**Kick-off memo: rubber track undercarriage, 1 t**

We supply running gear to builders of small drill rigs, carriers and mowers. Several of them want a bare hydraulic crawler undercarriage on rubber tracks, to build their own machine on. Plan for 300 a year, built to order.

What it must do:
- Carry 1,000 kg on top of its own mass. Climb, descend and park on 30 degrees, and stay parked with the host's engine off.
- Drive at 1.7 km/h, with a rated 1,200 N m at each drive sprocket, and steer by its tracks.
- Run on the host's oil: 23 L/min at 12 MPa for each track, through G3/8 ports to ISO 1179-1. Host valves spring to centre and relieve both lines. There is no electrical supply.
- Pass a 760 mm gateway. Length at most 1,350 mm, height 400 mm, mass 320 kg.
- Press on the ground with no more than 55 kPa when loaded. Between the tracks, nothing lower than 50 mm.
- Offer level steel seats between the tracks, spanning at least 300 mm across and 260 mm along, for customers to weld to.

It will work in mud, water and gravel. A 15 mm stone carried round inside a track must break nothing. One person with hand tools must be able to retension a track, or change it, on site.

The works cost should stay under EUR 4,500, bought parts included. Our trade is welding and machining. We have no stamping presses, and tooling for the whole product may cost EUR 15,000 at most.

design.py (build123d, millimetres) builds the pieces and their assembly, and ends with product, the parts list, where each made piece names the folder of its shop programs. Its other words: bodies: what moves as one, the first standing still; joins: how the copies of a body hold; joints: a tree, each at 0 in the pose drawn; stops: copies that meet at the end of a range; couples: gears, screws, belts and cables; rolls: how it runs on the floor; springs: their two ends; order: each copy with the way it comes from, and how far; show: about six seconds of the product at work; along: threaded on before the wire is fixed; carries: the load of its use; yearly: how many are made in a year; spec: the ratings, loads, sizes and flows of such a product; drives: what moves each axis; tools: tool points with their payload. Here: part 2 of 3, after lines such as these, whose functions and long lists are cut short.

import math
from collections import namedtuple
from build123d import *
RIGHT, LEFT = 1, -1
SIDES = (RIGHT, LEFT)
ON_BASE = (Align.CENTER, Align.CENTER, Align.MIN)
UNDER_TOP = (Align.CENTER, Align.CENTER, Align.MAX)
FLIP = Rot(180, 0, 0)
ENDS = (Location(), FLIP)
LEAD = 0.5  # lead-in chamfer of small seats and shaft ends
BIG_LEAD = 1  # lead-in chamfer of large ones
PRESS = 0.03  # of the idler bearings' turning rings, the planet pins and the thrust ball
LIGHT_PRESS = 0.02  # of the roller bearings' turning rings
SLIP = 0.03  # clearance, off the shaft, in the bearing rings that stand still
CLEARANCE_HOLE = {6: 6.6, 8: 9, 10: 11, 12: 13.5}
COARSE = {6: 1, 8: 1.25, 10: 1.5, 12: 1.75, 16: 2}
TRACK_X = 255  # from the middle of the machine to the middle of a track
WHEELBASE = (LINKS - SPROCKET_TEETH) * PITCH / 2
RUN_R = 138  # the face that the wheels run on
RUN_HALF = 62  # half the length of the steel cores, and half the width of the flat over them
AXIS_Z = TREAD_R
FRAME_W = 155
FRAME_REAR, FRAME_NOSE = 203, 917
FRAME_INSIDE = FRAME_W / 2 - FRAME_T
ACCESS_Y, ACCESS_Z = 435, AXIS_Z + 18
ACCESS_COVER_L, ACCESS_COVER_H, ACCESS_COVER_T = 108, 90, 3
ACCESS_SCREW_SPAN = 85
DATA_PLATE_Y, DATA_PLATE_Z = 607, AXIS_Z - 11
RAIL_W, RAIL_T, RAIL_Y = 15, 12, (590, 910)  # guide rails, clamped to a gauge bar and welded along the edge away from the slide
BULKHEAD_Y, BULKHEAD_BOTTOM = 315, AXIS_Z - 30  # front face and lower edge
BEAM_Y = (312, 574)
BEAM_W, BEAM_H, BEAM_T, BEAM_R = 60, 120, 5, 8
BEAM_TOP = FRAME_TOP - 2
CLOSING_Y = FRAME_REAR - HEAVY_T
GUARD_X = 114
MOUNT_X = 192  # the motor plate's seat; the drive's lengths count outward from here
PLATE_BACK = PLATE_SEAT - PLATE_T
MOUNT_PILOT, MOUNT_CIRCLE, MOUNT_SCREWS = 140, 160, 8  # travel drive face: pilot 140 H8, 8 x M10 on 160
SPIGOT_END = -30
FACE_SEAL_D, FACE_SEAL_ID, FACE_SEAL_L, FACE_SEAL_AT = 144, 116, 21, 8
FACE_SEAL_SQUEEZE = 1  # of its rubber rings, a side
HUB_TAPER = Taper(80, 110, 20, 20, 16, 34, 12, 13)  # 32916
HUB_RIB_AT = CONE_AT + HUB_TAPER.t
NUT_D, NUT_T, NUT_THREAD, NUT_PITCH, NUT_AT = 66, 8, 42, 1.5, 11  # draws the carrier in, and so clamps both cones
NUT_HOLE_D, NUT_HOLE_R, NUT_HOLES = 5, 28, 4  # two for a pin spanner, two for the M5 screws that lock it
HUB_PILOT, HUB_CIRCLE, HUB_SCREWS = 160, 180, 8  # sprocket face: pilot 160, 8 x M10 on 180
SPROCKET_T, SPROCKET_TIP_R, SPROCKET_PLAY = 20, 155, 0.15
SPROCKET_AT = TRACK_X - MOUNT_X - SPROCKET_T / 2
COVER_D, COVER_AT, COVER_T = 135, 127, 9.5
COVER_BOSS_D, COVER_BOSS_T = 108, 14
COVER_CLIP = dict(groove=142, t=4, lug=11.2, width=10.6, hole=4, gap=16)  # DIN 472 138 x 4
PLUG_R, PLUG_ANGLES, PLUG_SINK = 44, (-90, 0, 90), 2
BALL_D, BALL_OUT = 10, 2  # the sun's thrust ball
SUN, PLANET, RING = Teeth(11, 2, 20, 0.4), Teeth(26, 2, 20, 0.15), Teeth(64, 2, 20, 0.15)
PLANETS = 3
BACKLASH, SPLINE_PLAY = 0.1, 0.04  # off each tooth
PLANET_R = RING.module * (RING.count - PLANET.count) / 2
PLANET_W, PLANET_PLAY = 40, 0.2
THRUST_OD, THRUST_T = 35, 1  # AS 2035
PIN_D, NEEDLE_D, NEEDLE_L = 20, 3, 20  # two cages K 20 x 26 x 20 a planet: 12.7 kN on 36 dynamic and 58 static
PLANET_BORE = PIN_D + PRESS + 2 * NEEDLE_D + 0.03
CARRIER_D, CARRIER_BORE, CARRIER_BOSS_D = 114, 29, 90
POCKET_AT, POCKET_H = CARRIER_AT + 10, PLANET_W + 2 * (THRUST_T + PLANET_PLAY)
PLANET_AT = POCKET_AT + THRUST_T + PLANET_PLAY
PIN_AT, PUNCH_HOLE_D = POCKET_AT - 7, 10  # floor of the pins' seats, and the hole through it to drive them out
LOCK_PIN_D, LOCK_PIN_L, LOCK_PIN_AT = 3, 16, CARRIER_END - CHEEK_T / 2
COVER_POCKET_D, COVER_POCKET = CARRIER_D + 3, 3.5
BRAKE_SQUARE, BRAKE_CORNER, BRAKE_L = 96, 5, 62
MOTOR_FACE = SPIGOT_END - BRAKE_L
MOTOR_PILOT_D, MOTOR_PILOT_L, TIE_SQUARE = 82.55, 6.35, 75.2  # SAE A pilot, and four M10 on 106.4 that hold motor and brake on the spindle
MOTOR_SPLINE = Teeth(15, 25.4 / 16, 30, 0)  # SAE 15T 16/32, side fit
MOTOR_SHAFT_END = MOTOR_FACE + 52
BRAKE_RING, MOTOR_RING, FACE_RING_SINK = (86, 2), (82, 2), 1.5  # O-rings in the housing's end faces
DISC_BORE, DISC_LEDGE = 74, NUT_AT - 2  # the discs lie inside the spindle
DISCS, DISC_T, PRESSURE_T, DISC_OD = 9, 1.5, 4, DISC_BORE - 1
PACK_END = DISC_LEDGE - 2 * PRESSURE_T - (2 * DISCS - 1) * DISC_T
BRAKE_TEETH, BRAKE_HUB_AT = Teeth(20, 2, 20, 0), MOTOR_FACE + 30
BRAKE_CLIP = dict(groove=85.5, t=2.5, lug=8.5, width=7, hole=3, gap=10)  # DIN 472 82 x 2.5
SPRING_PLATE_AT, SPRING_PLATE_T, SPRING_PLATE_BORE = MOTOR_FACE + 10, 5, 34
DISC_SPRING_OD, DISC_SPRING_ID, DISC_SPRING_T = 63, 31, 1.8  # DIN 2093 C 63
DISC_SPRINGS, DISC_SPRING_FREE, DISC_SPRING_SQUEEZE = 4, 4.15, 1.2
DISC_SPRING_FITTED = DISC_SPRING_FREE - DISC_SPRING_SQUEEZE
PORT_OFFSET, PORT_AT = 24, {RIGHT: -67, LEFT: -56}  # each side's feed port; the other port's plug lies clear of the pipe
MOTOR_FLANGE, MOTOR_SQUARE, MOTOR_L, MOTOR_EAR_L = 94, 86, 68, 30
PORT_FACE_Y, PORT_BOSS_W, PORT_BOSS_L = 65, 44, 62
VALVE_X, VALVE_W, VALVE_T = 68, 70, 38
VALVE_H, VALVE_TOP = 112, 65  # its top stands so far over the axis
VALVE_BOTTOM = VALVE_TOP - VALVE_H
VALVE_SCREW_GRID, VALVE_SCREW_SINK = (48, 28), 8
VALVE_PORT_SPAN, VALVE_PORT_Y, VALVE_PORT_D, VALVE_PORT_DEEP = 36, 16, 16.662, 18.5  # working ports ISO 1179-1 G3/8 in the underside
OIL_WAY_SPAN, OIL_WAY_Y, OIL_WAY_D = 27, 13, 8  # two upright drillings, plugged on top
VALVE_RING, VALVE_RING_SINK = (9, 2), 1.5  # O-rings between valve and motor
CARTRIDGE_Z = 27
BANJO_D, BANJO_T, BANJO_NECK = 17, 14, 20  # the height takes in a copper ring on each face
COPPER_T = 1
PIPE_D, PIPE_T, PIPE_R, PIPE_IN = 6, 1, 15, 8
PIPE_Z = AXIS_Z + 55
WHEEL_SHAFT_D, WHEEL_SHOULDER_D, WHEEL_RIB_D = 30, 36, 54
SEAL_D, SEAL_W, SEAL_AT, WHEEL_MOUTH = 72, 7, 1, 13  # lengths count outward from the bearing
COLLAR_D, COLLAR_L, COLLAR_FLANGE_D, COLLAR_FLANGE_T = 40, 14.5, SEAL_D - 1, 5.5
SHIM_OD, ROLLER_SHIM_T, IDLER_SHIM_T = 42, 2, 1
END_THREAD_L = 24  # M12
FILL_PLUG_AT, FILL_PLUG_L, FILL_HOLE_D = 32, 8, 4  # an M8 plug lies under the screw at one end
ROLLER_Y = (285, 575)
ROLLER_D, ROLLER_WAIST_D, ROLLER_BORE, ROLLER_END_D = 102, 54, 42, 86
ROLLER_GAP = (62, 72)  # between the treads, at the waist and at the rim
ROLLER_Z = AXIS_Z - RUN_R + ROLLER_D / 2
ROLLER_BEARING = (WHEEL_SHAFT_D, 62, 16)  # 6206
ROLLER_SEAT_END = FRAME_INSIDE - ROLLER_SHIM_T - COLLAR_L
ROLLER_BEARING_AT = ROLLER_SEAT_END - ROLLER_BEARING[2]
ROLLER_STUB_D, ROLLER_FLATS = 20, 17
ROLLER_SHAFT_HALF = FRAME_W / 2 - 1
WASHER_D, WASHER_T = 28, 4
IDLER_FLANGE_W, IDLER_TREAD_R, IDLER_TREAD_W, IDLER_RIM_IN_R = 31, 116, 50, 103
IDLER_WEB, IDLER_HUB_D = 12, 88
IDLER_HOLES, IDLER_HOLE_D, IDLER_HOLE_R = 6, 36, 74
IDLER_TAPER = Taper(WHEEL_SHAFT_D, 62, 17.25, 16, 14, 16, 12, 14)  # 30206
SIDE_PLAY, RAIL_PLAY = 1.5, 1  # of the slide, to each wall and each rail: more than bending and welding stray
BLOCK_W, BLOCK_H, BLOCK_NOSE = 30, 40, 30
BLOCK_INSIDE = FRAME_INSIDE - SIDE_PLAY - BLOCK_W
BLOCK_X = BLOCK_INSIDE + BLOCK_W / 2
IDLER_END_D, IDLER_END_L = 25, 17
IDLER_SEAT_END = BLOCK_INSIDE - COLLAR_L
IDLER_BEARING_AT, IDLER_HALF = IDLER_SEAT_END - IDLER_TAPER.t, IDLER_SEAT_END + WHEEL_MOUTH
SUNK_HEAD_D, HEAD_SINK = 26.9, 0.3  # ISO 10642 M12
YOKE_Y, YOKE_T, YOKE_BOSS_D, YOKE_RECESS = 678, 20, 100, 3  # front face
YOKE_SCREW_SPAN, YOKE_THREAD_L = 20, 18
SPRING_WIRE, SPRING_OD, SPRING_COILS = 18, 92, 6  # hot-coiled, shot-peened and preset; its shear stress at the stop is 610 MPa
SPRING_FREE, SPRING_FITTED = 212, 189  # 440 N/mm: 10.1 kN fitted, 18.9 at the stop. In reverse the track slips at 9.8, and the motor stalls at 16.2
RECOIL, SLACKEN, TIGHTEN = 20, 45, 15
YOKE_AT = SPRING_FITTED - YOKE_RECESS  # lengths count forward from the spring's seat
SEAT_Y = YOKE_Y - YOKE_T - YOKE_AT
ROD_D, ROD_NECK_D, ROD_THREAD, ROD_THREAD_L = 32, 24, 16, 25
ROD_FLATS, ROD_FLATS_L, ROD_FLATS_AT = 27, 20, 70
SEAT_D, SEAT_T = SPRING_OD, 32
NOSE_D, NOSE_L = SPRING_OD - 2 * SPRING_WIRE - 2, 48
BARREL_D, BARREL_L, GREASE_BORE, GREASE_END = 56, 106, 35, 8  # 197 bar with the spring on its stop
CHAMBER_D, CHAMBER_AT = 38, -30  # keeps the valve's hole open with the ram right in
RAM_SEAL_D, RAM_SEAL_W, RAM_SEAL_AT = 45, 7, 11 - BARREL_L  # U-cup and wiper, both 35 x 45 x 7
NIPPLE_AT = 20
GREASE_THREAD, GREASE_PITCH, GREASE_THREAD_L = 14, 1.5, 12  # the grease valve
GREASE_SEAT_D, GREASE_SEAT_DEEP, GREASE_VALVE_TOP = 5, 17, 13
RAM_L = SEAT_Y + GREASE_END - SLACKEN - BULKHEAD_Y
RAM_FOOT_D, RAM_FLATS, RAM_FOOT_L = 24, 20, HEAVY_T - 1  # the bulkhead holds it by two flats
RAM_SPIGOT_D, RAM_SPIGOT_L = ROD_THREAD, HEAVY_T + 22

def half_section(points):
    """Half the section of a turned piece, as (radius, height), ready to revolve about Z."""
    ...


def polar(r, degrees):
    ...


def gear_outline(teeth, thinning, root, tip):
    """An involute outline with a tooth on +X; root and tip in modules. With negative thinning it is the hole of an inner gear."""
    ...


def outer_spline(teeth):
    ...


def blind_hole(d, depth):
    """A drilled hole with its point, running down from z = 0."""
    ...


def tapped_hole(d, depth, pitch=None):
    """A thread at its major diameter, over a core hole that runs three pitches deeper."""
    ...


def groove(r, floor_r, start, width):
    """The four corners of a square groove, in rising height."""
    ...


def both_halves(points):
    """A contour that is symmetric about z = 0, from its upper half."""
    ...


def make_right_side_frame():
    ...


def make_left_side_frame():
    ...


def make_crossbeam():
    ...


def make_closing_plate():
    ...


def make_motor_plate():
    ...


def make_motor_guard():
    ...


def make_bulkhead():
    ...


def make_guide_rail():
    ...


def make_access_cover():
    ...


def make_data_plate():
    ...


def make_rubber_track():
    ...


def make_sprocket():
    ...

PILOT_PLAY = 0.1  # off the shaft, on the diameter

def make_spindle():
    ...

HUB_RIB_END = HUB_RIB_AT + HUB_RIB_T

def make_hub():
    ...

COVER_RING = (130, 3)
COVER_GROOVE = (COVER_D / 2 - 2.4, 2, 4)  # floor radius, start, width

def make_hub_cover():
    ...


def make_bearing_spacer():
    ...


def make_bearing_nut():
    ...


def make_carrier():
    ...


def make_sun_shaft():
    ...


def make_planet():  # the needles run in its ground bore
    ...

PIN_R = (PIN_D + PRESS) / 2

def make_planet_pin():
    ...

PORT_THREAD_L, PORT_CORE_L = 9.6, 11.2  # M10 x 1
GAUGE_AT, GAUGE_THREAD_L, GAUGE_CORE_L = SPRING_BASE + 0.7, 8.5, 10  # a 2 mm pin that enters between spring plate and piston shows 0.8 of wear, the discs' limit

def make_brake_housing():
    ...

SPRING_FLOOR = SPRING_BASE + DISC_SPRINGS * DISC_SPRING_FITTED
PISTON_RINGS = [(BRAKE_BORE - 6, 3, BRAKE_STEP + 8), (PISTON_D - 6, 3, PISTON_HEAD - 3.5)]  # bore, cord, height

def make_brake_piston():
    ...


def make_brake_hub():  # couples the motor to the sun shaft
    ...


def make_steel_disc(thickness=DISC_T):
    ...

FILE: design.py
def make_pressure_plate():  # one at each end of the discs
    return make_steel_disc(PRESSURE_T)


def make_spring_plate():  # backs the disc springs and ends the piston's lift
    return make_ring(SPRING_PLATE_BORE, MOTOR_PILOT_D - 0.55, SPRING_PLATE_T)


def make_friction_disc():
    with BuildPart() as disc:
        Cylinder(DISC_OD / 2 - 0.5, DISC_T, align=ON_BASE)
        extrude(gear_outline(BRAKE_TEETH, -BACKLASH, -0.5, 1.2), amount=DISC_T, dir=(0, 0, 1), mode=Mode.SUBTRACT)
    return disc.part


def make_disc_spring():  # drawn as fitted, under its free height
    cone, outer, inner = DISC_SPRING_FITTED - DISC_SPRING_T, DISC_SPRING_OD / 2, DISC_SPRING_ID / 2
    with BuildPart() as disc:
        revolve(half_section([(outer, 0), (outer, DISC_SPRING_T), (inner, DISC_SPRING_FITTED), (inner, cone)]), Axis.Z)
    return disc.part


# ---- Motor, valve and brake pipe

MOTOR_JOURNAL_D, MOTOR_JOURNAL_L = 28, 50
PORT_BOSS_AT = VALVE_X - MOUNT_X - MOTOR_FACE
VALVE_THREAD_L = 18


def make_motor_case():
    with BuildPart() as case:
        with BuildSketch():
            RectangleRounded(MOTOR_SQUARE, MOTOR_SQUARE, 7)
        extrude(amount=-MOTOR_L)
        chamfer(case.edges().group_by(Axis.Z)[0], 2)
        with BuildSketch(Plane.XY.offset(-MOTOR_EAR_L)):  # scallops for the screw heads
            with GridLocations(MOTOR_SQUARE - 6, MOTOR_SQUARE - 6, 2, 2):
                Circle(17)
        extrude(amount=-MOTOR_L, mode=Mode.SUBTRACT)
        with BuildSketch():
            RectangleRounded(MOTOR_FLANGE, MOTOR_FLANGE, 7)
        extrude(amount=-MOTOR_EAR_L)
        for z in (-10, -22):  # seams between flange, rotor set and port cover
            with BuildSketch(Plane.XY.offset(z)):
                Rectangle(2 * MOTOR_FLANGE, 2 * MOTOR_FLANGE)
                RectangleRounded(MOTOR_FLANGE - 1, MOTOR_FLANGE - 1, 6.5, mode=Mode.SUBTRACT)
            extrude(amount=1, mode=Mode.SUBTRACT)
        with Locations((MOTOR_SQUARE / 2 - 5, 0, PORT_BOSS_AT)):
            Box(PORT_FACE_Y - MOTOR_SQUARE / 2 + 5, PORT_BOSS_W, PORT_BOSS_L, align=(Align.MIN, Align.CENTER, Align.CENTER))
        with Locations((0, 0, -MOTOR_L)):  # end cap and drain plug
            Cylinder(24, 3, align=UNDER_TOP)
            with BuildSketch(Plane.XY.offset(-MOTOR_L - 3)):
                RegularPolygon(17 / 2, 6, major_radius=False)
            extrude(amount=-5)
        Cylinder((MOTOR_PILOT_D - 0.05) / 2, MOTOR_PILOT_L, align=ON_BASE)
        chamfer(case.edges().group_by(Axis.Z)[-1], LEAD)
        with Locations((0, 0, MOTOR_PILOT_L)):
            Cylinder(MOTOR_JOURNAL_D / 2 + 0.03, MOTOR_JOURNAL_L, align=UNDER_TOP, mode=Mode.SUBTRACT)
        with Locations((0, 0, MOTOR_PILOT_L - MOTOR_JOURNAL_L)):
            Cylinder(MOTOR_JOURNAL_D / 2 + 6.1, 10.1, align=ON_BASE, mode=Mode.SUBTRACT)
        with GridLocations(TIE_SQUARE, TIE_SQUARE, 2, 2):
            Hole(CLEARANCE_HOLE[10] / 2)
        with Locations(Pos(PORT_FACE_Y, 0, PORT_BOSS_AT) * Rot(0, 90, 0)):
            with GridLocations(*VALVE_SCREW_GRID, 2, 2):
                add(tapped_hole(8, VALVE_THREAD_L), mode=Mode.SUBTRACT)
            with GridLocations(OIL_WAY_SPAN, 0, 2, 1):
                add(blind_hole(OIL_WAY_D, 20), mode=Mode.SUBTRACT)
    return case.part


def make_motor_shaft():
    shoulder, inner_end = BRAKE_HUB_AT - MOTOR_FACE, MOTOR_PILOT_L - MOTOR_JOURNAL_L + 0.05
    with BuildPart() as shaft:
        with Locations((0, 0, inner_end)):
            Cylinder(MOTOR_JOURNAL_D / 2, shoulder - inner_end, align=ON_BASE)
            Cylinder(MOTOR_JOURNAL_D / 2 + 6, 10, align=ON_BASE)
        extrude(Pos(0, 0, shoulder) * outer_spline(MOTOR_SPLINE), amount=MOTOR_SHAFT_END - BRAKE_HUB_AT, dir=(0, 0, 1))
    return shaft.part


SHUTTLE_Z = PIPE_Z - AXIS_Z
CARTRIDGE_D, CARTRIDGE_DEEP = 18, 18
CAP_DEEP = 9


def make_valve():
    """X across, Y forward from the motor's port face, Z up."""
    with BuildPart() as valve:
        with Locations((0, 0, VALVE_TOP)):
            Box(VALVE_W, VALVE_T, VALVE_H, align=(Align.CENTER, Align.MIN, Align.MAX))
        chamfer(valve.edges(), 1)
        with Locations(Pos(0, VALVE_T, 0) * Rot(-90, 0, 0)):
            with GridLocations(*VALVE_SCREW_GRID, 2, 2):
                CounterBoreHole(CLEARANCE_HOLE[8] / 2, 14 / 2, VALVE_SCREW_SINK)
            with Locations((0, -CARTRIDGE_Z)):
                Cylinder(CARTRIDGE_D / 2, CARTRIDGE_DEEP, align=UNDER_TOP, mode=Mode.SUBTRACT)
            with Locations((0, -SHUTTLE_Z)):
                Cylinder(10 / 2, PORT_THREAD_L, align=UNDER_TOP, mode=Mode.SUBTRACT)  # brake port, M10 x 1
                add(blind_hole(4, 15), mode=Mode.SUBTRACT)
        with Locations(Rot(90, 0, 0)):  # the two lines into the motor
            with GridLocations(OIL_WAY_SPAN, 0, 2, 1):
                add(blind_hole(OIL_WAY_D, 17), mode=Mode.SUBTRACT)
                Cylinder(VALVE_RING[0] / 2 + VALVE_RING[1], VALVE_RING_SINK, align=UNDER_TOP, mode=Mode.SUBTRACT)
        with Locations((0, OIL_WAY_Y, VALVE_TOP)):
            with GridLocations(OIL_WAY_SPAN, 0, 2, 1):
                Cylinder(10 / 2, PORT_THREAD_L, align=UNDER_TOP, mode=Mode.SUBTRACT)  # M10 x 1
                Cylinder(OIL_WAY_D / 2, VALVE_H - CAP_DEEP - 2, align=UNDER_TOP, mode=Mode.SUBTRACT)
        with Locations((0, VALVE_PORT_Y, VALVE_BOTTOM)):
            with GridLocations(VALVE_PORT_SPAN, 0, 2, 1):
                Cylinder(VALVE_PORT_D / 2, VALVE_PORT_DEEP, align=ON_BASE, mode=Mode.SUBTRACT)
    return valve.part


def make_valve_cartridge():
    with BuildPart() as cartridge:
        Cylinder(CARTRIDGE_D / 2, CARTRIDGE_DEEP - 1, align=UNDER_TOP)
        for start, flats, height in ((0, 22, 10), (18, 13, 5)):  # body, and the lock nut of the setting screw
            with BuildSketch(Plane.XY.offset(start)):
                RegularPolygon(flats / 2, 6, major_radius=False)
            extrude(amount=height)
        Cylinder(10, 18, align=ON_BASE)
        Cylinder(4, 30, align=ON_BASE)
    return cartridge.part


def make_port_plug():
    with BuildPart() as plug:
        Cylinder(VALVE_PORT_D / 2, CAP_DEEP, align=UNDER_TOP)
        Cylinder(19 / 2, 2.5, align=ON_BASE)
        with BuildSketch(Plane.XY.offset(2.5)):
            RegularPolygon(8 / 2, 6, major_radius=False)
        extrude(amount=-7, mode=Mode.SUBTRACT)
    return plug.part


def make_banjo():
    """The port's face lies on z = 0; the pipe leaves along +X through a cutting ring nut."""
    with BuildPart() as banjo:
        with Locations((0, 0, BANJO_T / 2)):
            Cylinder(BANJO_D / 2, BANJO_T - 2 * COPPER_T)
        with BuildSketch(Plane.YZ):
            with Locations((0, BANJO_T / 2)):
                Circle(5)
        extrude(amount=BANJO_NECK)
        with BuildSketch(Plane.YZ.offset(BANJO_NECK)):
            with Locations((0, BANJO_T / 2)):
                RegularPolygon(12 / 2, 6, major_radius=False)
        extrude(amount=-9)
        Hole(10.1 / 2)
        with Locations((0, 0, BANJO_T / 2)):
            Cylinder(13 / 2, 5, mode=Mode.SUBTRACT)
        with Locations(Pos(BANJO_NECK, 0, BANJO_T / 2) * Rot(0, 90, 0)):
            Cylinder(PIPE_D / 2, PIPE_IN, align=UNDER_TOP, mode=Mode.SUBTRACT)
            Cylinder(PIPE_D / 2 - PIPE_T, BANJO_NECK, align=UNDER_TOP, mode=Mode.SUBTRACT)
    return banjo.part


BANJO_BOLT_L = BANJO_T + 7


def make_banjo_bolt():
    with BuildPart() as bolt:
        with BuildSketch():
            RegularPolygon(14 / 2, 6, major_radius=False)
        extrude(amount=5)
        Cylinder(10 / 2, BANJO_BOLT_L, align=UNDER_TOP)
        with Locations((0, 0, -4)):
            Cylinder(2, BANJO_BOLT_L, align=UNDER_TOP, mode=Mode.SUBTRACT)
        with Locations((0, 0, -BANJO_T / 2)):
            Cylinder(1.5, 12, rotation=(0, 90, 0), mode=Mode.SUBTRACT)
    return bolt.part


PIPE_X = {side: MOUNT_X + PORT_AT[side] for side in SIDES}
VALVE_FRONT, BRAKE_REAR = PORT_FACE_Y + VALVE_T, -BRAKE_SQUARE / 2


def pipe_path(side):
    x, front, rear = side * PIPE_X[side], VALVE_FRONT + BANJO_T / 2, BRAKE_REAR - BANJO_T / 2
    return [(side * (VALVE_X + BANJO_NECK - PIPE_IN), front, PIPE_Z), (x, front, PIPE_Z), (x, rear, PIPE_Z), (x, rear, AXIS_Z - PORT_OFFSET + BANJO_NECK - PIPE_IN)]


def make_brake_pipe(side):
    corners = pipe_path(side)
    with BuildPart() as pipe:
        with BuildLine() as path:
            FilletPolyline(*corners, radius=PIPE_R)
        with BuildSketch(Plane(origin=corners[0], z_dir=(side, 0, 0))):
            Circle(PIPE_D / 2)
            Circle(PIPE_D / 2 - PIPE_T, mode=Mode.SUBTRACT)
        sweep(path=path.line)
    return pipe.part


# ---- Rollers and idlers


def wheel_bore(seat_r, bearing_at, bearing_end):
    """One end of a roller's or idler's bore, from its mouth past the shoulders of seal and bearing."""
    mouth, ledge = bearing_end + WHEEL_MOUTH, bearing_end + SEAL_AT
    return [(SEAL_D / 2 + LEAD, mouth), (SEAL_D / 2, mouth - 1.5), (SEAL_D / 2, ledge), (seat_r + LEAD, ledge), (seat_r, ledge - LEAD),
            (seat_r, bearing_at), (WHEEL_RIB_D / 2, bearing_at)]


WHEEL_SHAFT_R = (WHEEL_SHAFT_D - SLIP) / 2


def shaft_contour(shoulder, seat_end, end_r, half):
    """Half of a roller's or idler's shaft, from its middle outward."""
    return [(WHEEL_SHOULDER_D / 2, shoulder), (WHEEL_SHAFT_R, shoulder), (WHEEL_SHAFT_R, seat_end - LEAD), (WHEEL_SHAFT_R - LEAD, seat_end),
            (end_r, seat_end), (end_r, half - LEAD), (end_r - LEAD, half)]


FILL_THREAD_L = FILL_PLUG_AT + FILL_PLUG_L + 2


def wheel_shaft(contour):
    """Tapped at both ends; the oil goes in by the upper one."""
    half = contour[-1][1]
    with BuildPart() as shaft:
        revolve(half_section(both_halves([*contour, (0, half)])), Axis.Z)
        with Locations(*[end * Pos(0, 0, half) for end in ENDS]):
            add(tapped_hole(12, END_THREAD_L), mode=Mode.SUBTRACT)
        with Locations((0, 0, half)):
            Cylinder(8 / 2, FILL_THREAD_L, align=UNDER_TOP, mode=Mode.SUBTRACT)
            add(blind_hole(8 - COARSE[8], half + FILL_HOLE_D), mode=Mode.SUBTRACT)
        Cylinder(FILL_HOLE_D / 2, 2 * WHEEL_SHOULDER_D, rotation=(0, 90, 0), mode=Mode.SUBTRACT)
    return shaft.part


ROLLER_HALF, ROLLER_SEAT_R = ROLLER_SEAT_END + WHEEL_MOUTH, (ROLLER_BEARING[1] - LIGHT_PRESS) / 2
ROLLER_FLANK = [(ROLLER_WAIST_D / 2, ROLLER_GAP[0] / 2 - 2), (ROLLER_WAIST_D / 2 + 2, ROLLER_GAP[0] / 2),
                (ROLLER_D / 2 - BIG_LEAD, ROLLER_GAP[1] / 2), (ROLLER_D / 2, ROLLER_GAP[1] / 2 + BIG_LEAD)]
ROLLER_END = [(ROLLER_END_D / 2, ROLLER_HALF), (ROLLER_D / 2, RUN_HALF)]
ROLLER_INSIDE = [*wheel_bore(ROLLER_SEAT_R, ROLLER_BEARING_AT, ROLLER_SEAT_END), (ROLLER_BORE / 2, ROLLER_BEARING_AT - 3)]


def make_roller():
    with BuildPart() as roller:
        revolve(half_section(both_halves(ROLLER_FLANK + ROLLER_END[::-1]) + both_halves(ROLLER_INSIDE[::-1])[::-1]), Axis.Z)
    return roller.part


FLATS_AT = FRAME_INSIDE - 0.5
ROLLER_SHAFT_OUTSIDE = shaft_contour(ROLLER_BEARING_AT, FLATS_AT, (ROLLER_STUB_D - PILOT_PLAY) / 2, ROLLER_SHAFT_HALF)


def make_roller_shaft():
    with BuildPart() as shaft:
        add(wheel_shaft(ROLLER_SHAFT_OUTSIDE))
        with Locations(*[end * Pos(0, 0, ROLLER_SHAFT_HALF) for end in ENDS]):
            with GridLocations(2 * ROLLER_FLATS, 0, 2, 1):
                Box(ROLLER_FLATS, WHEEL_SHAFT_D, ROLLER_SHAFT_HALF - FLATS_AT, align=UNDER_TOP, mode=Mode.SUBTRACT)
    return shaft.part


COLLAR_FLANGE_AT = COLLAR_L - COLLAR_FLANGE_T
COLLAR_OUTSIDE = [(COLLAR_D / 2 - 1, 0), (COLLAR_D / 2, 2), (COLLAR_D / 2, COLLAR_FLANGE_AT), (COLLAR_FLANGE_D / 2 - LEAD, COLLAR_FLANGE_AT),
                  (COLLAR_FLANGE_D / 2, COLLAR_FLANGE_AT + LEAD), (COLLAR_FLANGE_D / 2, COLLAR_L)]
COLLAR_INSIDE = [(WHEEL_SHAFT_D / 2 + LEAD, 0), (WHEEL_SHAFT_D / 2, LEAD), (WHEEL_SHAFT_D / 2, COLLAR_L)]


def make_roller_collar():  # the idlers have it too
    with BuildPart() as collar:
        revolve(half_section(COLLAR_OUTSIDE + COLLAR_INSIDE[::-1]), Axis.Z)
    return collar.part


IDLER_DRAFT = 2  # taken over the height of hub and rim
IDLER_FILLET = 5
IDLER_RIM = [(RUN_R, IDLER_FLANGE_W / 2 - 1.5), (RUN_R - 1, IDLER_FLANGE_W / 2 - 0.5), (IDLER_TREAD_R, IDLER_FLANGE_W / 2), (IDLER_TREAD_R - 0.5, IDLER_TREAD_W / 2)]
IDLER_DISH = [(IDLER_RIM_IN_R + IDLER_DRAFT, IDLER_TREAD_W / 2), (IDLER_RIM_IN_R, IDLER_WEB / 2),
              (IDLER_HUB_D / 2 + IDLER_DRAFT, IDLER_WEB / 2), (IDLER_HUB_D / 2, IDLER_HALF)]
IDLER_INSIDE = wheel_bore((IDLER_TAPER.outside - PRESS) / 2, IDLER_BEARING_AT, IDLER_SEAT_END)


def make_idler():
    with BuildPart() as idler:
        revolve(half_section(both_halves(IDLER_RIM + IDLER_DISH) + both_halves(IDLER_INSIDE[::-1])[::-1]), Axis.Z)
        fillet([e for e in idler.edges().filter_by(GeomType.CIRCLE) if abs(abs(e.center().Z) - IDLER_WEB / 2) < 0.01], IDLER_FILLET)
        with PolarLocations(IDLER_HOLE_R, IDLER_HOLES):
            Hole(IDLER_HOLE_D / 2)
    return idler.part


IDLER_SHOULDER_AT, IDLER_SHAFT_HALF = IDLER_SEAT_END - IDLER_TAPER.cone_w - IDLER_SHIM_T, BLOCK_INSIDE + IDLER_END_L
IDLER_SHAFT_OUTSIDE = shaft_contour(IDLER_SHOULDER_AT, BLOCK_INSIDE - 0.5, IDLER_END_D / 2 - 0.025, IDLER_SHAFT_HALF)


def make_idler_shaft():
    return wheel_shaft(IDLER_SHAFT_OUTSIDE)


BLOCK_BACK, BLOCK_BORE_L, SINK_D = WHEELBASE - YOKE_Y, IDLER_END_L + 1, SUNK_HEAD_D + 2 * HEAD_SINK


def make_slide_block():
    """The idler's shaft comes in from +Z, and its screw from -Z; X runs forward."""
    with BuildPart() as block:
        with Locations((-BLOCK_BACK, 0)):
            Box(BLOCK_BACK + BLOCK_NOSE, BLOCK_H, BLOCK_W, align=(Align.MIN, Align.CENTER, Align.CENTER))
        with Locations((0, 0, BLOCK_W / 2)):
            CounterSinkHole(IDLER_END_D / 2, IDLER_END_D / 2 + LEAD, depth=BLOCK_BORE_L, counter_sink_angle=90)
        with Locations(FLIP * Pos(0, 0, BLOCK_W / 2)):
            CounterSinkHole(CLEARANCE_HOLE[12] / 2, SINK_D / 2, counter_sink_angle=90)
        with Locations(Pos(-BLOCK_BACK, 0, 0) * Rot(0, -90, 0)):
            with GridLocations(0, YOKE_SCREW_SPAN, 1, 2):
                add(tapped_hole(10, YOKE_THREAD_L), mode=Mode.SUBTRACT)
    return block.part


YOKE_BORE, YOKE_RECESS_D = ROD_NECK_D + 0.5, SPRING_OD + 1


def yoke_outline():
    with BuildSketch() as outline:
        Rectangle(2 * BLOCK_X + BLOCK_W - 1, BLOCK_H - 1)
        Circle(YOKE_BOSS_D / 2)
        fillet(outline.vertices(), 3)
        Circle(YOKE_BORE / 2, mode=Mode.SUBTRACT)
    return outline.sketch


def make_yoke():
    with BuildPart() as yoke:
        extrude(yoke_outline(), amount=YOKE_T)
        Cylinder(YOKE_RECESS_D / 2, YOKE_RECESS, align=ON_BASE, mode=Mode.SUBTRACT)  # centres the spring
        with GridLocations(2 * BLOCK_X, YOKE_SCREW_SPAN, 2, 2):
            Hole(CLEARANCE_HOLE[10] / 2)
    return yoke.part


# ---- Tensioner; heights count forward from the spring's seat

ROD_STOP, ROD_FRONT = SPRING_FITTED - RECOIL, YOKE_AT + YOKE_T
ROD_REAR_L = 20
ROD_FRONT_END = [(ROD_THREAD / 2 - 1.3, ROD_FRONT + ROD_THREAD_L), (ROD_THREAD / 2, ROD_FRONT + ROD_THREAD_L - 1.3), (ROD_THREAD / 2, ROD_FRONT),
                 (ROD_NECK_D / 2 - LEAD, ROD_FRONT), (ROD_NECK_D / 2, ROD_FRONT - LEAD), (ROD_NECK_D / 2, ROD_STOP), (ROD_D / 2, ROD_STOP)]
ROD_REAR_END = [(ROD_THREAD / 2 - 1.3, NOSE_L - ROD_REAR_L), (ROD_THREAD / 2, NOSE_L - ROD_REAR_L + 1.3), (ROD_THREAD / 2, NOSE_L), (ROD_D / 2, NOSE_L)]
ROD_RELIEFS = [(ROD_THREAD / 2, ROD_THREAD / 2 - 1.4, at, 4) for at in (ROD_FRONT + 2, NOSE_L - 4)]


def make_tie_rod():  # holds the spring's preload; its shoulder ends the recoil
    with BuildPart() as rod:
        revolve(half_section([(0, ROD_FRONT_END[0][1]), *ROD_FRONT_END, *ROD_REAR_END[::-1], (0, ROD_REAR_END[0][1])]), Axis.Z)
        for sizes in ROD_RELIEFS:
            revolve(half_section(groove(*sizes)), Axis.Z, mode=Mode.SUBTRACT)
        with Locations((0, 0, ROD_FLATS_AT)):
            with GridLocations(2 * ROD_FLATS, 0, 2, 1):
                Box(ROD_FLATS, ROD_D, ROD_FLATS_L, mode=Mode.SUBTRACT)
    return rod.part


WIPER_AT = RAM_SEAL_W - BARREL_L
CYLINDER_NOSE = [(NOSE_D / 2 - 2, NOSE_L), (NOSE_D / 2, NOSE_L - 2), (NOSE_D / 2, 0), (SEAT_D / 2, 0)]
CYLINDER_BARREL = [(BARREL_D / 2 - BIG_LEAD, -BARREL_L), (BARREL_D / 2, BIG_LEAD - BARREL_L), (BARREL_D / 2, -SEAT_T),
                   (SEAT_D / 2 - BIG_LEAD, -SEAT_T), (SEAT_D / 2, BIG_LEAD - SEAT_T)]
CYLINDER_INSIDE = [(RAM_SEAL_D / 2 + LEAD, -BARREL_L), (RAM_SEAL_D / 2, 1 - BARREL_L), (RAM_SEAL_D / 2, WIPER_AT),
                   (GREASE_BORE / 2 + LEAD, WIPER_AT), (GREASE_BORE / 2, WIPER_AT + LEAD), (GREASE_BORE / 2, GREASE_END)]
CYLINDER_GROOVES = [(GREASE_BORE / 2, RAM_SEAL_D / 2, RAM_SEAL_AT, RAM_SEAL_W + 1), (GREASE_BORE / 2, CHAMBER_D / 2, CHAMBER_AT, GREASE_END - CHAMBER_AT)]
GREASE_PORT = Pos(SEAT_D / 2, 0, -NIPPLE_AT) * Rot(0, 90, 0)


def make_grease_cylinder():
    with BuildPart() as cylinder:
        revolve(half_section([(0, NOSE_L), *CYLINDER_NOSE, *CYLINDER_BARREL[::-1], *CYLINDER_INSIDE, (0, GREASE_END)]), Axis.Z)
        for sizes in CYLINDER_GROOVES:
            revolve(half_section(groove(*sizes)), Axis.Z, mode=Mode.SUBTRACT)
        with Locations((0, 0, NOSE_L)):
            add(tapped_hole(ROD_THREAD, ROD_REAR_L + 4), mode=Mode.SUBTRACT)
        with Locations(GREASE_PORT):  # the valve's cone closes the narrow hole
            for d, depth in ((GREASE_THREAD, GREASE_THREAD_L), (GREASE_THREAD - GREASE_PITCH, GREASE_SEAT_DEEP), (GREASE_SEAT_D, SEAT_D / 2)):
                Cylinder(d / 2, depth, align=UNDER_TOP, mode=Mode.SUBTRACT)
    return cylinder.part


RAM_R = GREASE_BORE / 2 - 0.04
RAM_HEAD = [(RAM_R - 1.5, RAM_L), (RAM_R, RAM_L - 4), (RAM_R, 0)]
RAM_FOOT = [(RAM_SPIGOT_D / 2 - 1.3, -RAM_SPIGOT_L), (RAM_SPIGOT_D / 2, 1.3 - RAM_SPIGOT_L), (RAM_SPIGOT_D / 2, -RAM_FOOT_L),
            (RAM_FOOT_D / 2 - BIG_LEAD, -RAM_FOOT_L), (RAM_FOOT_D / 2, BIG_LEAD - RAM_FOOT_L), (RAM_FOOT_D / 2, 0), (RAM_R, 0)]
RAM_RELIEF = (RAM_SPIGOT_D / 2, RAM_SPIGOT_D / 2 - 1.4, -RAM_FOOT_L - 4, 4)


def make_grease_ram():  # bolted to the bulkhead; the seals run on its chrome
    with BuildPart() as ram:
        revolve(half_section([(0, RAM_L), *RAM_HEAD, *RAM_FOOT[-2::-1], (0, -RAM_SPIGOT_L)]), Axis.Z)
        revolve(half_section(groove(*RAM_RELIEF)), Axis.Z, mode=Mode.SUBTRACT)
        with GridLocations(2 * RAM_FLATS, 0, 2, 1):
            Box(RAM_FLATS, RAM_FOOT_D, RAM_FOOT_L, align=UNDER_TOP, mode=Mode.SUBTRACT)
    return ram.part


def make_recoil_spring():
    with BuildPart() as spring:
        Cylinder(SPRING_OD / 2, SPRING_FITTED, align=ON_BASE)
        Hole(SPRING_OD / 2 - SPRING_WIRE)
    return spring.part


# ---- Standard parts

SOCKET_HEADS = {6: (10, 5), 8: (13, 6), 10: (16, 8)}  # ISO 4762: head, key


def make_socket_screw(d, length):
    head, key = SOCKET_HEADS[d]
    with BuildPart() as screw:
        revolve(half_section([(0, d), (head / 2 - 0.08 * d, d), (head / 2, 0.9 * d), (head / 2, 0), (d / 2, 0),
                              (d / 2, 0.6 - length), (d / 2 - 0.6, -length), (0, -length)]), Axis.Z)
        with BuildSketch(Plane.XY.offset(d)):
            RegularPolygon(key / 2, 6, major_radius=False)
        extrude(amount=-0.55 * d, mode=Mode.SUBTRACT)
    return screw.part


def hexagon_head(flats, height):
    with BuildPart() as head:
        with BuildSketch():
            RegularPolygon(flats / 2, 6, major_radius=False)
        extrude(amount=height)
        revolve(half_section([(0, 0), (flats / 2, 0), (0.6 * flats, 0.08 * flats), (0.6 * flats, height - 0.08 * flats), (flats / 2, height), (0, height)]),
                Axis.Z, mode=Mode.INTERSECT)
    return head.part


def make_roller_bolt():  # ISO 4017 M12 x 25
    with BuildPart() as bolt:
        add(hexagon_head(18, 7.5))
        Cylinder(12 / 2, 25, align=UNDER_TOP)
        chamfer(bolt.edges().group_by(Axis.Z)[0], 0.6)
    return bolt.part


def make_idler_screw():  # ISO 10642 M12 x 30
    with BuildPart() as screw:
        revolve(half_section([(0, 0), (SUNK_HEAD_D / 2, 0), (6, 6 - SUNK_HEAD_D / 2), (6, -28.8), (4.8, -30), (0, -30)]), Axis.Z)
        with BuildSketch():
            RegularPolygon(8 / 2, 6, major_radius=False)
        extrude(amount=-4.3, mode=Mode.SUBTRACT)
    return screw.part


def make_ram_nut():  # ISO 4032 M16
    with BuildPart() as nut:
        add(hexagon_head(24, 14.8))
        Hole(ROD_THREAD / 2)
    return nut.part


def make_tie_nut():  # ISO 7040 M16, with a nylon insert
    with BuildPart() as nut:
        add(hexagon_head(24, 14.8))
        revolve(half_section([(0, 14.8), (11.3, 14.8), (11.3, 17.9), (9.6, 19.6), (0, 19.6)]), Axis.Z)
        Hole(ROD_THREAD / 2)
    return nut.part


def make_set_screw(d, length):  # ISO 4026
    with BuildPart() as screw:
        Cylinder(d / 2, length, align=UNDER_TOP)
        chamfer(screw.edges().group_by(Axis.Z)[0], 0.6)
        with BuildSketch():
            RegularPolygon(d / 4, 6, major_radius=False)
        extrude(amount=-0.6 * d, mode=Mode.SUBTRACT)
    return screw.part


def make_ring(bore, outside, thickness):
    with BuildPart() as ring:
        Cylinder(outside / 2, thickness, align=ON_BASE)
        Hole(bore / 2)
    return ring.part


def make_o_ring(bore, cord):
    with BuildPart() as ring:
        Torus((bore + cord) / 2, cord / 2)
    return ring.part


def make_thrust_ball():
    with BuildPart() as ball:
        Sphere(BALL_D / 2)
    return ball.part


def make_bearing_inner(bore, outside, width):
    return make_ring(bore, bore + 0.32 * (outside - bore), width)


def make_bearing_outer(bore, outside, width):
    with BuildPart() as ring:
        add(make_ring(bore + 0.34 * (outside - bore), outside, width))
        chamfer(ring.edges().filter_by(GeomType.CIRCLE).sort_by(SortBy.RADIUS)[-2:], 0.3)
    return ring.part


def taper_middle(bearing):
    """Radius and height of a roller's middle, and the height where the raceways' cones meet."""
    r, z = (bearing.bore + bearing.outside) / 4, bearing.t - 0.53 * bearing.cone_w
    return r, z, z - r / math.tan(math.radians(bearing.lean))


def make_taper_cup(bearing):
    """Its back lies on z = 0."""
    slope, apex = math.tan(math.radians(bearing.angle)), taper_middle(bearing)[2]
    with BuildPart() as cup:
        Cylinder(bearing.outside / 2, bearing.cup_w, align=ON_BASE)
        chamfer(cup.edges().filter_by(GeomType.CIRCLE).sort_by(Axis.Z)[0], BIG_LEAD)
        Cone(0.04 - apex * slope, 0.04 + (bearing.cup_w - apex) * slope, bearing.cup_w, align=ON_BASE, mode=Mode.SUBTRACT)
    return cup.part


def make_taper_cone(bearing):
    (r, z, apex), half, bore = taper_middle(bearing), math.radians(bearing.angle - bearing.lean), bearing.bore / 2
    slope, reach = math.tan(math.radians(bearing.lean) - half), r / math.sin(math.radians(bearing.lean))
    long, front, low, high = 0.66 * bearing.cone_w, bearing.t - bearing.cone_w, z - 0.34 * bearing.cone_w, z + 0.34 * bearing.cone_w
    r_low, r_high = ((h - apex) * slope + 0.3 for h in (low, high))
    with BuildPart() as cone:
        revolve(half_section([(bore, front), (r_low + 1, front), (r_low + 1, low), (r_low, low), (r_high, high), (r_high + 3, high),
                              (r_high + 3, bearing.t), (bore + BIG_LEAD, bearing.t), (bore, bearing.t - BIG_LEAD)]), Axis.Z)
        with Locations(*[Rot(0, 0, 360 * k / bearing.rollers) * Pos(0, 0, apex) * Rot(0, bearing.lean, 0) * Pos(0, 0, reach) for k in range(bearing.rollers)]):
            Cone((reach - long / 2) * math.tan(half), (reach + long / 2) * math.tan(half), long)
    return cone.part


SEAL_CORNER = (FACE_SEAL_ID / 2 + 4, 2.5)  # inside the L


def make_face_seal_half():
    """An L-shaped ring of hard iron; its lapped face lies on z = 0."""
    r, outer, top = FACE_SEAL_ID / 2, FACE_SEAL_D / 2 - 2, FACE_SEAL_L / 2 - 1.5
    with BuildPart() as seal:
        revolve(half_section([(r, 0.5), (r + 8, 0), (outer, 0), (outer, SEAL_CORNER[1]), SEAL_CORNER, (SEAL_CORNER[0], top), (r, top)]), Axis.Z)
    return seal.part


def make_face_seal_rubber():
    """It presses the iron ring on its mate, and is squeezed into its seat."""
    (r, z), outer, top = SEAL_CORNER, FACE_SEAL_D / 2 + FACE_SEAL_SQUEEZE, FACE_SEAL_L / 2
    with BuildPart() as rubber:
        revolve(half_section([(r, z), (r + 3, z), (outer, top - 4), (outer, top), (outer - 3, top), (r, z + 4)]), Axis.Z)
    return rubber.part


def make_needles():
    middle = (PIN_R + PLANET_BORE / 2) / 2
    with BuildPart() as needles:
        Cylinder(middle + 1, NEEDLE_L - 0.4)  # the cage
        Hole(middle - 0.5)
        with PolarLocations(middle, 16):
            Cylinder(NEEDLE_D / 2 - 0.01, NEEDLE_L - 3)
    return needles.part


def make_lock_pin():  # ISO 8752, as pressed in
    with BuildPart() as pin:
        Cylinder(LOCK_PIN_D / 2, LOCK_PIN_L, align=UNDER_TOP)
        chamfer(pin.edges().filter_by(GeomType.CIRCLE), 0.3)
        Hole(LOCK_PIN_D / 2 - 0.6)
        Box(0.4, LOCK_PIN_D, LOCK_PIN_L, align=(Align.CENTER, Align.MAX, Align.MAX), mode=Mode.SUBTRACT)
    return pin.part


def make_ram_seal():
    """A U-cup; its heel lies on z = 0, and its lips open toward the grease."""
    r, w = GREASE_BORE / 2, (RAM_SEAL_D - GREASE_BORE) / 2
    section = [(0.5, 0.55), (0.3, 1), (0.12, 1), (-0.1, 0.82), (0.05, 0.4), (0.02, 0), (0.98, 0), (0.95, 0.4), (1.1, 0.82), (0.88, 1), (0.7, 1)]
    with BuildPart() as seal:
        revolve(half_section([(r + a * w, b * RAM_SEAL_W) for a, b in section]), Axis.Z)
    return seal.part


def make_ram_wiper():
    """Its steel case stands on z = 0, and its lip points away from the seal."""
    r, outer, w = RAM_R, RAM_SEAL_D / 2, RAM_SEAL_W
    with BuildPart() as wiper:
        revolve(half_section([(outer, 0), (outer, w), (r + 2.5, w), (r + 0.5, w + 3), (r, w + 3), (r, w + 2), (r + 1.5, w - 2), (r + 1.5, 0)]), Axis.Z)
    return wiper.part

def make_lip_seal(shaft_d, outside):
    """Type AS; the air side lies on z = 0."""
    r, h, w = shaft_d / 2, (outside - shaft_d) / 2, SEAL_W
    ring = [(0.93, 0), (1, 0.1), (1, 0.9), (0.93, 1), (0.76, 1), (0.72, 0.95), (0.72, 0.28)]
    lip = [(0.3, 0.28), (0.25, 0.42), (0.3, 0.56), (0.41, 0.62), (0.41, 0.72), (0.36, 0.88), (0.23, 0.95), (0, 0.72), (0.205, 0.28), (0, 0.1), (0, 0.04), (0.22, 0)]
    with BuildPart() as seal:
        revolve(half_section([(r + a * h, b * w) for a, b in ring] + [(r + a * w, b * w) for a, b in lip]), Axis.Z)
    return seal.part


def make_bore_circlip(groove, t, lug, width, hole, gap):  # DIN 472, sprung into its groove
    outer = groove / 2
    reach, across = outer - lug + hole, gap / 2 + hole
    turn = math.asin(across / reach)
    with BuildPart() as ring:
        with BuildSketch():
            Circle(outer + width)
            with Locations((0, -0.2 * width)):
                Circle(outer - 0.8 * width, mode=Mode.SUBTRACT)
            with Locations(Rot(0, 0, math.degrees(turn)) * Pos(-gap / 4, -outer)):
                Rectangle(2 * hole + gap / 2, 2 * lug)
            mirror(about=Plane.YZ)
            Circle(outer, mode=Mode.INTERSECT)
            Rectangle(gap, 2 * outer, align=(Align.CENTER, Align.MAX), mode=Mode.SUBTRACT)
            with Locations(*[(side * across, -reach * math.cos(turn)) for side in SIDES]):
                Circle(hole / 2, mode=Mode.SUBTRACT)
        extrude(amount=t)
    return ring.part


def make_oil_plug(head=3):  # DIN 908 M10 x 1
    with BuildPart() as plug:
        revolve(half_section([(0, head), (6.5, head), (7, head - 0.5), (7, 0), (4.2, 0), (4.2, -1.5), (5, -1.5), (5, -7.3), (4.3, -8), (0, -8)]), Axis.Z)
        with BuildSketch(Plane.XY.offset(head)):
            RegularPolygon(5 / 2, 6, major_radius=False)
        extrude(amount=-5, mode=Mode.SUBTRACT)
    return plug.part


def make_bleed_plug():  # ISO 9974-4 M10 x 1; its seal lies captive under the head
    return make_oil_plug(head=4)


GREASE_NOSE_AT = 2 - GREASE_THREAD_L


def make_grease_valve():
    """Its cone closes the cylinder. Slackened by a turn, it lets the grease out along a groove while five threads still hold it."""
    r, seat = GREASE_THREAD / 2, GREASE_SEAT_D / 2
    with BuildPart() as valve:
        revolve(half_section([(0, 2), (r, 2), (r, GREASE_NOSE_AT), (seat + 2.5, GREASE_NOSE_AT), (seat + 2.5, 2.5 - GREASE_SEAT_DEEP),
                              (seat - 1, -1 - GREASE_SEAT_DEEP), (0, -1 - GREASE_SEAT_DEEP)]), Axis.Z)
        with Locations((0, r, 2)):
            Box(2, 4, GREASE_THREAD_L, align=UNDER_TOP, mode=Mode.SUBTRACT)
        with Locations((0, 0, 2)):
            add(hexagon_head(17, GREASE_VALVE_TOP - 2))
        with Locations((0, 0, GREASE_VALVE_TOP)):
            Cylinder(10 / 2, 7.5, align=UNDER_TOP, mode=Mode.SUBTRACT)  # M10 x 1, for the nipple
        Hole(1)  # a check valve lies in it
    return valve.part


def make_grease_nipple():  # DIN 71412 A M10 x 1
    with BuildPart() as nipple:
        Cylinder(10 / 2, 5.5, align=UNDER_TOP)
        chamfer(nipple.edges().group_by(Axis.Z)[0], 0.6)
        with BuildSketch():
            RegularPolygon(11 / 2, 6, major_radius=False, rotation=30)
        extrude(amount=3)
        revolve(half_section([(0, 3), (3, 3), (2.45, 4.4), (2.45, 5.8), (3.25, 6.8), (3.25, 7.9), (1.6, 10.5), (0, 10.5)]), Axis.Z)
        with Locations((0, 0, 10.5)):
            Cylinder(1, 1, mode=Mode.SUBTRACT)
            with Locations((0, 0, -0.9)):
                Sphere(0.9)  # the ball that closes it
        with Locations((0, 0, 3)):
            Cylinder(1.25, 8.5, align=UNDER_TOP, mode=Mode.SUBTRACT)
    return nipple.part


# ---- Places


def facing(side, x, y, z):
    """Z points outward on that side and X forward."""
    return Plane(origin=(side * x, y, z), x_dir=(0, 1, 0), z_dir=(side, 0, 0)).location


def forward(side, x, y, z):
    """Z points forward and X outward on that side."""
    return Plane(origin=(side * x, y, z), x_dir=(side, 0, 0), z_dir=(0, 1, 0)).location


def up(height):
    return Pos(0, 0, height)


def round_about(radius, count):
    return [Rot(0, 0, 360 * k / count) * Pos(radius, 0, 0) for k in range(count)]


def corners(width, height):
    return [Pos(i * width / 2, j * height / 2, 0) for i in SIDES for j in SIDES]


DRIVES = [facing(side, MOUNT_X, 0, AXIS_Z) for side in SIDES]
PLANET_PLACES = [drive * place for drive in DRIVES for place in round_about(PLANET_R, PLANETS)]
PLANET_TURNS = [(180 + 360 * k / PLANETS * SUN.count) / PLANET.count for _ in SIDES for k in range(PLANETS)]  # into mesh
HUB_BEARINGS = [drive * place for drive in DRIVES for place in (up(HUB_RIB_AT) * FLIP, up(HUB_RIB_END))]
FACE_SEALS = [drive * up(FACE_SEAL_AT + FACE_SEAL_L / 2) for drive in DRIVES]
COVERS = [drive * up(COVER_AT) * Rot(0, 0, turn) for drive, turn in zip(DRIVES, (-10, 175))]
PLUG_PLACES = [cover * Pos(*polar(PLUG_R, a), COVER_BOSS_T - PLUG_SINK) for cover in COVERS for a in PLUG_ANGLES]
SPRING_STACK = [up(SPRING_FLOOR - (k + k % 2) * DISC_SPRING_FITTED) * ENDS[1 - k % 2] for k in range(DISC_SPRINGS)]  # in series, a rim at each end
VALVES = [Pos(side * VALVE_X, PORT_FACE_Y, AXIS_Z) for side in SIDES]
ROLLERS = [facing(side, TRACK_X, y, ROLLER_Z) for side in SIDES for y in ROLLER_Y]
ROLLER_ENDS = [roller * end for roller in ROLLERS for end in ENDS]
IDLERS = [facing(side, TRACK_X, WHEELBASE, AXIS_Z) for side in SIDES]
IDLER_ENDS = [idler * end for idler in IDLERS for end in ENDS]
SEATS = [forward(side, TRACK_X, SEAT_Y, AXIS_Z) for side in SIDES]
BULKHEADS = [forward(side, TRACK_X, BULKHEAD_Y, AXIS_Z) for side in SIDES]
ACCESS_PLACES = [facing(side, TRACK_X + FRAME_W / 2, ACCESS_Y, ACCESS_Z) for side in SIDES]
BANJO_PLACES = [place for side in SIDES for place in (
    forward(side, VALVE_X, VALVE_FRONT, PIPE_Z),
    Plane(origin=(side * PIPE_X[side], BRAKE_REAR, AXIS_Z - PORT_OFFSET), x_dir=(0, 0, 1), z_dir=(0, -1, 0)).location)]
RAIL_X, RAIL_Z = FRAME_INSIDE - RAIL_W / 2, BLOCK_H / 2 + RAIL_PLAY + RAIL_T / 2


def copies(part, places):
    return [place * part for place in places]


if __name__ == "__main__":
    assembly = Compound(children=[
        Pos(TRACK_X, 0, 0) * make_right_side_frame(),  # Right side frame-1
        Pos(-TRACK_X, 0, 0) * make_left_side_frame(),  # Left side frame-1
        *copies(make_crossbeam(), [Pos(0, y, BEAM_TOP - BEAM_H / 2) for y in BEAM_Y]),  # Crossbeam
        *copies(make_closing_plate(), [Pos(TRACK_X, FRAME_REAR, 0) * Rot(90, 0, 0), Pos(-TRACK_X, CLOSING_Y, 0) * Rot(0, 0, 180) * Rot(90, 0, 0)]),  # Closing plate
        *copies(make_motor_plate(), [p * up(PLATE_BACK) for p in DRIVES]),  # Motor plate
        *copies(make_motor_guard(), [p * up(GUARD_X - MOUNT_X) for p in DRIVES]),  # Motor guard
        *copies(make_bulkhead(), [Pos(side * TRACK_X, BULKHEAD_Y, AXIS_Z) * Rot(90, 0, 0) for side in SIDES]),  # Bulkhead
        *copies(make_guide_rail(), [forward(side, TRACK_X, RAIL_Y[0], AXIS_Z) * p for side in SIDES for p in corners(2 * RAIL_X, 2 * RAIL_Z)]),  # Guide rail
        *copies(make_access_cover(), ACCESS_PLACES),  # Access cover
        *copies(make_socket_screw(6, 10), [p * Pos(i * ACCESS_SCREW_SPAN / 2, 0, ACCESS_COVER_T) for p in ACCESS_PLACES for i in SIDES]),  # Cover screw
        facing(RIGHT, TRACK_X + FRAME_W / 2, DATA_PLATE_Y, DATA_PLATE_Z) * make_data_plate(),  # Data plate-1
        *copies(make_rubber_track(), [Pos(side * TRACK_X, 0, AXIS_Z) for side in SIDES]),  # Rubber track
        *copies(make_sprocket(), [p * up(SPROCKET_AT) * Rot(0, 0, turn) for p, turn in zip(DRIVES, (0, 180))]),  # Sprocket
        *copies(make_socket_screw(10, 35), [p * up(SPROCKET_AT + SPROCKET_T) * q for p in DRIVES for q in round_about(HUB_CIRCLE / 2, HUB_SCREWS)]),  # Sprocket screw
        *copies(make_spindle(), DRIVES),  # Spindle
        *copies(make_socket_screw(10, 25), [p * up(PLATE_BACK) * q * FLIP for p in DRIVES for q in round_about(MOUNT_CIRCLE / 2, MOUNT_SCREWS)]),  # Mounting screw
        *copies(make_hub(), DRIVES),  # Hub
        *copies(make_face_seal_half(), [p * FLIP for p in FACE_SEALS]),  # Face seal fixed half
        *copies(make_face_seal_half(), FACE_SEALS),  # Face seal turning half
        *copies(make_face_seal_rubber(), [p * end for p in FACE_SEALS for end in ENDS]),  # Face seal rubber
        *copies(make_taper_cup(HUB_TAPER), HUB_BEARINGS),  # Hub bearing outer ring
        *copies(make_taper_cone(HUB_TAPER), HUB_BEARINGS),  # Hub bearing inner ring
        *copies(make_bearing_spacer(), [p * up(HUB_RIB_AT) for p in DRIVES]),  # Bearing spacer
        *copies(make_carrier(), DRIVES),  # Carrier
        *copies(make_bearing_nut(), [p * up(NUT_AT) for p in DRIVES]),  # Bearing nut
        *copies(make_set_screw(NUT_HOLE_D, NUT_T), [p * up(NUT_AT) * q * FLIP for p in DRIVES for q in round_about(NUT_HOLE_R, 2)]),  # Nut lock screw
        *copies(make_planet_pin(), [p * up(PIN_AT) for p in PLANET_PLACES]),  # Planet pin
        *copies(make_lock_pin(), [p * Pos(CARRIER_D / 2 - PLANET_R, 0, LOCK_PIN_AT) * Rot(0, 90, 0) for p in PLANET_PLACES]),  # Lock pin
        *copies(make_planet(), [p * up(PLANET_AT) * Rot(0, 0, turn) for p, turn in zip(PLANET_PLACES, PLANET_TURNS)]),  # Planet
        *copies(make_needles(), [p * up(PLANET_AT + (PLANET_W + i * NEEDLE_L) / 2) for p in PLANET_PLACES for i in SIDES]),  # Needle bearing needles
        *copies(make_ring(PIN_D + 0.1, THRUST_OD, THRUST_T), [p * up(h) for p in PLANET_PLACES for h in (POCKET_AT, POCKET_AT + POCKET_H - THRUST_T)]),  # Thrust washer
        *copies(make_sun_shaft(), DRIVES),  # Sun shaft
        *copies(make_hub_cover(), COVERS),  # Hub cover
        *copies(make_o_ring(*COVER_RING), [p * up(COVER_GROOVE[1] + COVER_GROOVE[2] / 2) for p in COVERS]),  # Cover O-ring
        *copies(make_bore_circlip(**COVER_CLIP), [p * up(COVER_T) for p in COVERS]),  # Cover circlip
        *copies(make_thrust_ball(), [p * up(COVER_POCKET + BALL_D / 2 - BALL_OUT) for p in COVERS]),  # Thrust ball
        *copies(make_ring(10.2, 13.5, COPPER_T), PLUG_PLACES),  # Sealing ring
        *copies(make_oil_plug(), [p * up(COPPER_T) for p in PLUG_PLACES]),  # Oil plug
        *copies(make_brake_housing(), DRIVES),  # Brake housing
        *copies(make_bleed_plug(), [Pos(side * PIPE_X[-side], BRAKE_REAR, AXIS_Z + PORT_OFFSET) * Rot(90, 0, 0) for side in SIDES]),  # Bleed plug
        *copies(make_bleed_plug(), [Pos(side * (MOUNT_X + GAUGE_AT), BRAKE_SQUARE / 2, AXIS_Z + i * PORT_OFFSET) * Rot(-90, 0, 0) for side in SIDES for i in SIDES]),  # Gauge plug
        *copies(make_o_ring(*BRAKE_RING), [p * up(SPIGOT_END - FACE_RING_SINK / 2) for p in DRIVES]),  # Housing O-ring
        *copies(make_o_ring(*MOTOR_RING), [p * up(MOTOR_FACE + FACE_RING_SINK / 2) for p in DRIVES]),  # Motor O-ring
        *copies(make_brake_hub(), [p * up(BRAKE_HUB_AT) for p in DRIVES]),  # Brake hub
        *copies(make_pressure_plate(), [p * up(h) for p in DRIVES for h in (DISC_LEDGE - PRESSURE_T, PACK_END)]),  # Pressure plate
        *copies(make_friction_disc(), [p * up(DISC_LEDGE - PRESSURE_T - (2 * k + 1) * DISC_T) for p in DRIVES for k in range(DISCS)]),  # Friction disc
        *copies(make_steel_disc(), [p * up(DISC_LEDGE - PRESSURE_T - (2 * k + 2) * DISC_T) for p in DRIVES for k in range(DISCS - 1)]),  # Steel disc
        *copies(make_brake_piston(), DRIVES),  # Brake piston
        *copies(make_o_ring(*PISTON_RINGS[0][:2]), [p * up(PISTON_RINGS[0][2]) for p in DRIVES]),  # Small piston O-ring
        *copies(make_o_ring(*PISTON_RINGS[1][:2]), [p * up(PISTON_RINGS[1][2]) for p in DRIVES]),  # Large piston O-ring
        *copies(make_disc_spring(), [p * q for p in DRIVES for q in SPRING_STACK]),  # Disc spring
        *copies(make_spring_plate(), [p * up(SPRING_PLATE_AT) for p in DRIVES]),  # Spring plate
        *copies(make_bore_circlip(**BRAKE_CLIP), [p * up(SPRING_PLATE_AT - BRAKE_CLIP["t"]) for p in DRIVES]),  # Brake circlip
        *copies(make_motor_case(), [p * up(MOTOR_FACE) for p in DRIVES]),  # Motor case
        *copies(make_motor_shaft(), [p * up(MOTOR_FACE) for p in DRIVES]),  # Motor shaft
        *copies(make_socket_screw(10, 110), [p * up(MOTOR_FACE - MOTOR_EAR_L) * q * FLIP for p in DRIVES for q in corners(TIE_SQUARE, TIE_SQUARE)]),  # Motor screw
        VALVES[0] * make_valve(),  # Right valve-1
        VALVES[1] * make_valve(),  # Left valve-1
        *copies(make_oil_plug(), [p * Pos(i * OIL_WAY_SPAN / 2, OIL_WAY_Y, VALVE_TOP) for p in VALVES for i in SIDES]),  # Valve plug
        *copies(make_o_ring(*VALVE_RING), [forward(side, VALVE_X + i * OIL_WAY_SPAN / 2, PORT_FACE_Y + VALVE_RING_SINK / 2, AXIS_Z) for side in SIDES for i in SIDES]),  # Valve O-ring
        *copies(make_valve_cartridge(), [forward(side, VALVE_X, VALVE_FRONT, AXIS_Z + CARTRIDGE_Z) for side in SIDES]),  # Valve cartridge
        *copies(make_socket_screw(8, 45), [forward(side, VALVE_X, VALVE_FRONT - VALVE_SCREW_SINK, AXIS_Z) * q for side in SIDES for q in corners(*VALVE_SCREW_GRID)]),  # Valve screw
        *copies(make_port_plug(), [p * Pos(i * VALVE_PORT_SPAN / 2, VALVE_PORT_Y, VALVE_BOTTOM) * FLIP for p in VALVES for i in SIDES]),  # Port plug
        *copies(make_banjo(), BANJO_PLACES),  # Banjo
        *copies(make_ring(10.2, 13.5, COPPER_T), [p * up(h) for p in BANJO_PLACES for h in (0, BANJO_T - COPPER_T)]),  # Banjo ring
        *copies(make_banjo_bolt(), [p * up(BANJO_T) for p in BANJO_PLACES]),  # Banjo bolt
        make_brake_pipe(RIGHT),  # Right brake pipe-1
        make_brake_pipe(LEFT),  # Left brake pipe-1
        *copies(make_roller(), ROLLERS),  # Roller
        *copies(make_roller_shaft(), ROLLERS),  # Roller shaft
        *copies(make_bearing_inner(*ROLLER_BEARING), [p * up(ROLLER_BEARING_AT) for p in ROLLER_ENDS]),  # Roller bearing inner ring
        *copies(make_bearing_outer(*ROLLER_BEARING), [p * up(ROLLER_BEARING_AT) for p in ROLLER_ENDS]),  # Roller bearing outer ring
        *copies(make_lip_seal(COLLAR_D, SEAL_D), [p * up(ROLLER_SEAT_END + SEAL_AT + SEAL_W) * FLIP for p in ROLLER_ENDS]),  # Roller seal
        *copies(make_roller_collar(), [p * up(ROLLER_SEAT_END) for p in ROLLER_ENDS] + [p * up(IDLER_SEAT_END) for p in IDLER_ENDS]),  # Roller collar
        *copies(make_set_screw(8, FILL_PLUG_L), [p * up(ROLLER_SHAFT_HALF - FILL_PLUG_AT) for p in ROLLERS] + [p * up(IDLER_SHAFT_HALF - FILL_PLUG_AT) for p in IDLERS]),  # Fill plug
        *copies(make_ring(WHEEL_SHAFT_D + 0.1, SHIM_OD, ROLLER_SHIM_T), [p * up(FRAME_INSIDE - ROLLER_SHIM_T) for p in ROLLER_ENDS]),  # Roller shim
        *copies(make_ring(13, WASHER_D, WASHER_T), [p * up(FRAME_W / 2) for p in ROLLER_ENDS]),  # Roller washer
        *copies(make_roller_bolt(), [p * up(FRAME_W / 2 + WASHER_T) for p in ROLLER_ENDS]),  # Roller bolt
        *copies(make_idler(), IDLERS),  # Idler
        *copies(make_idler_shaft(), IDLERS),  # Idler shaft
        *copies(make_ring(WHEEL_SHAFT_D + 0.1, SHIM_OD, IDLER_SHIM_T), [p * up(IDLER_SHOULDER_AT) for p in IDLER_ENDS]),  # Idler shim
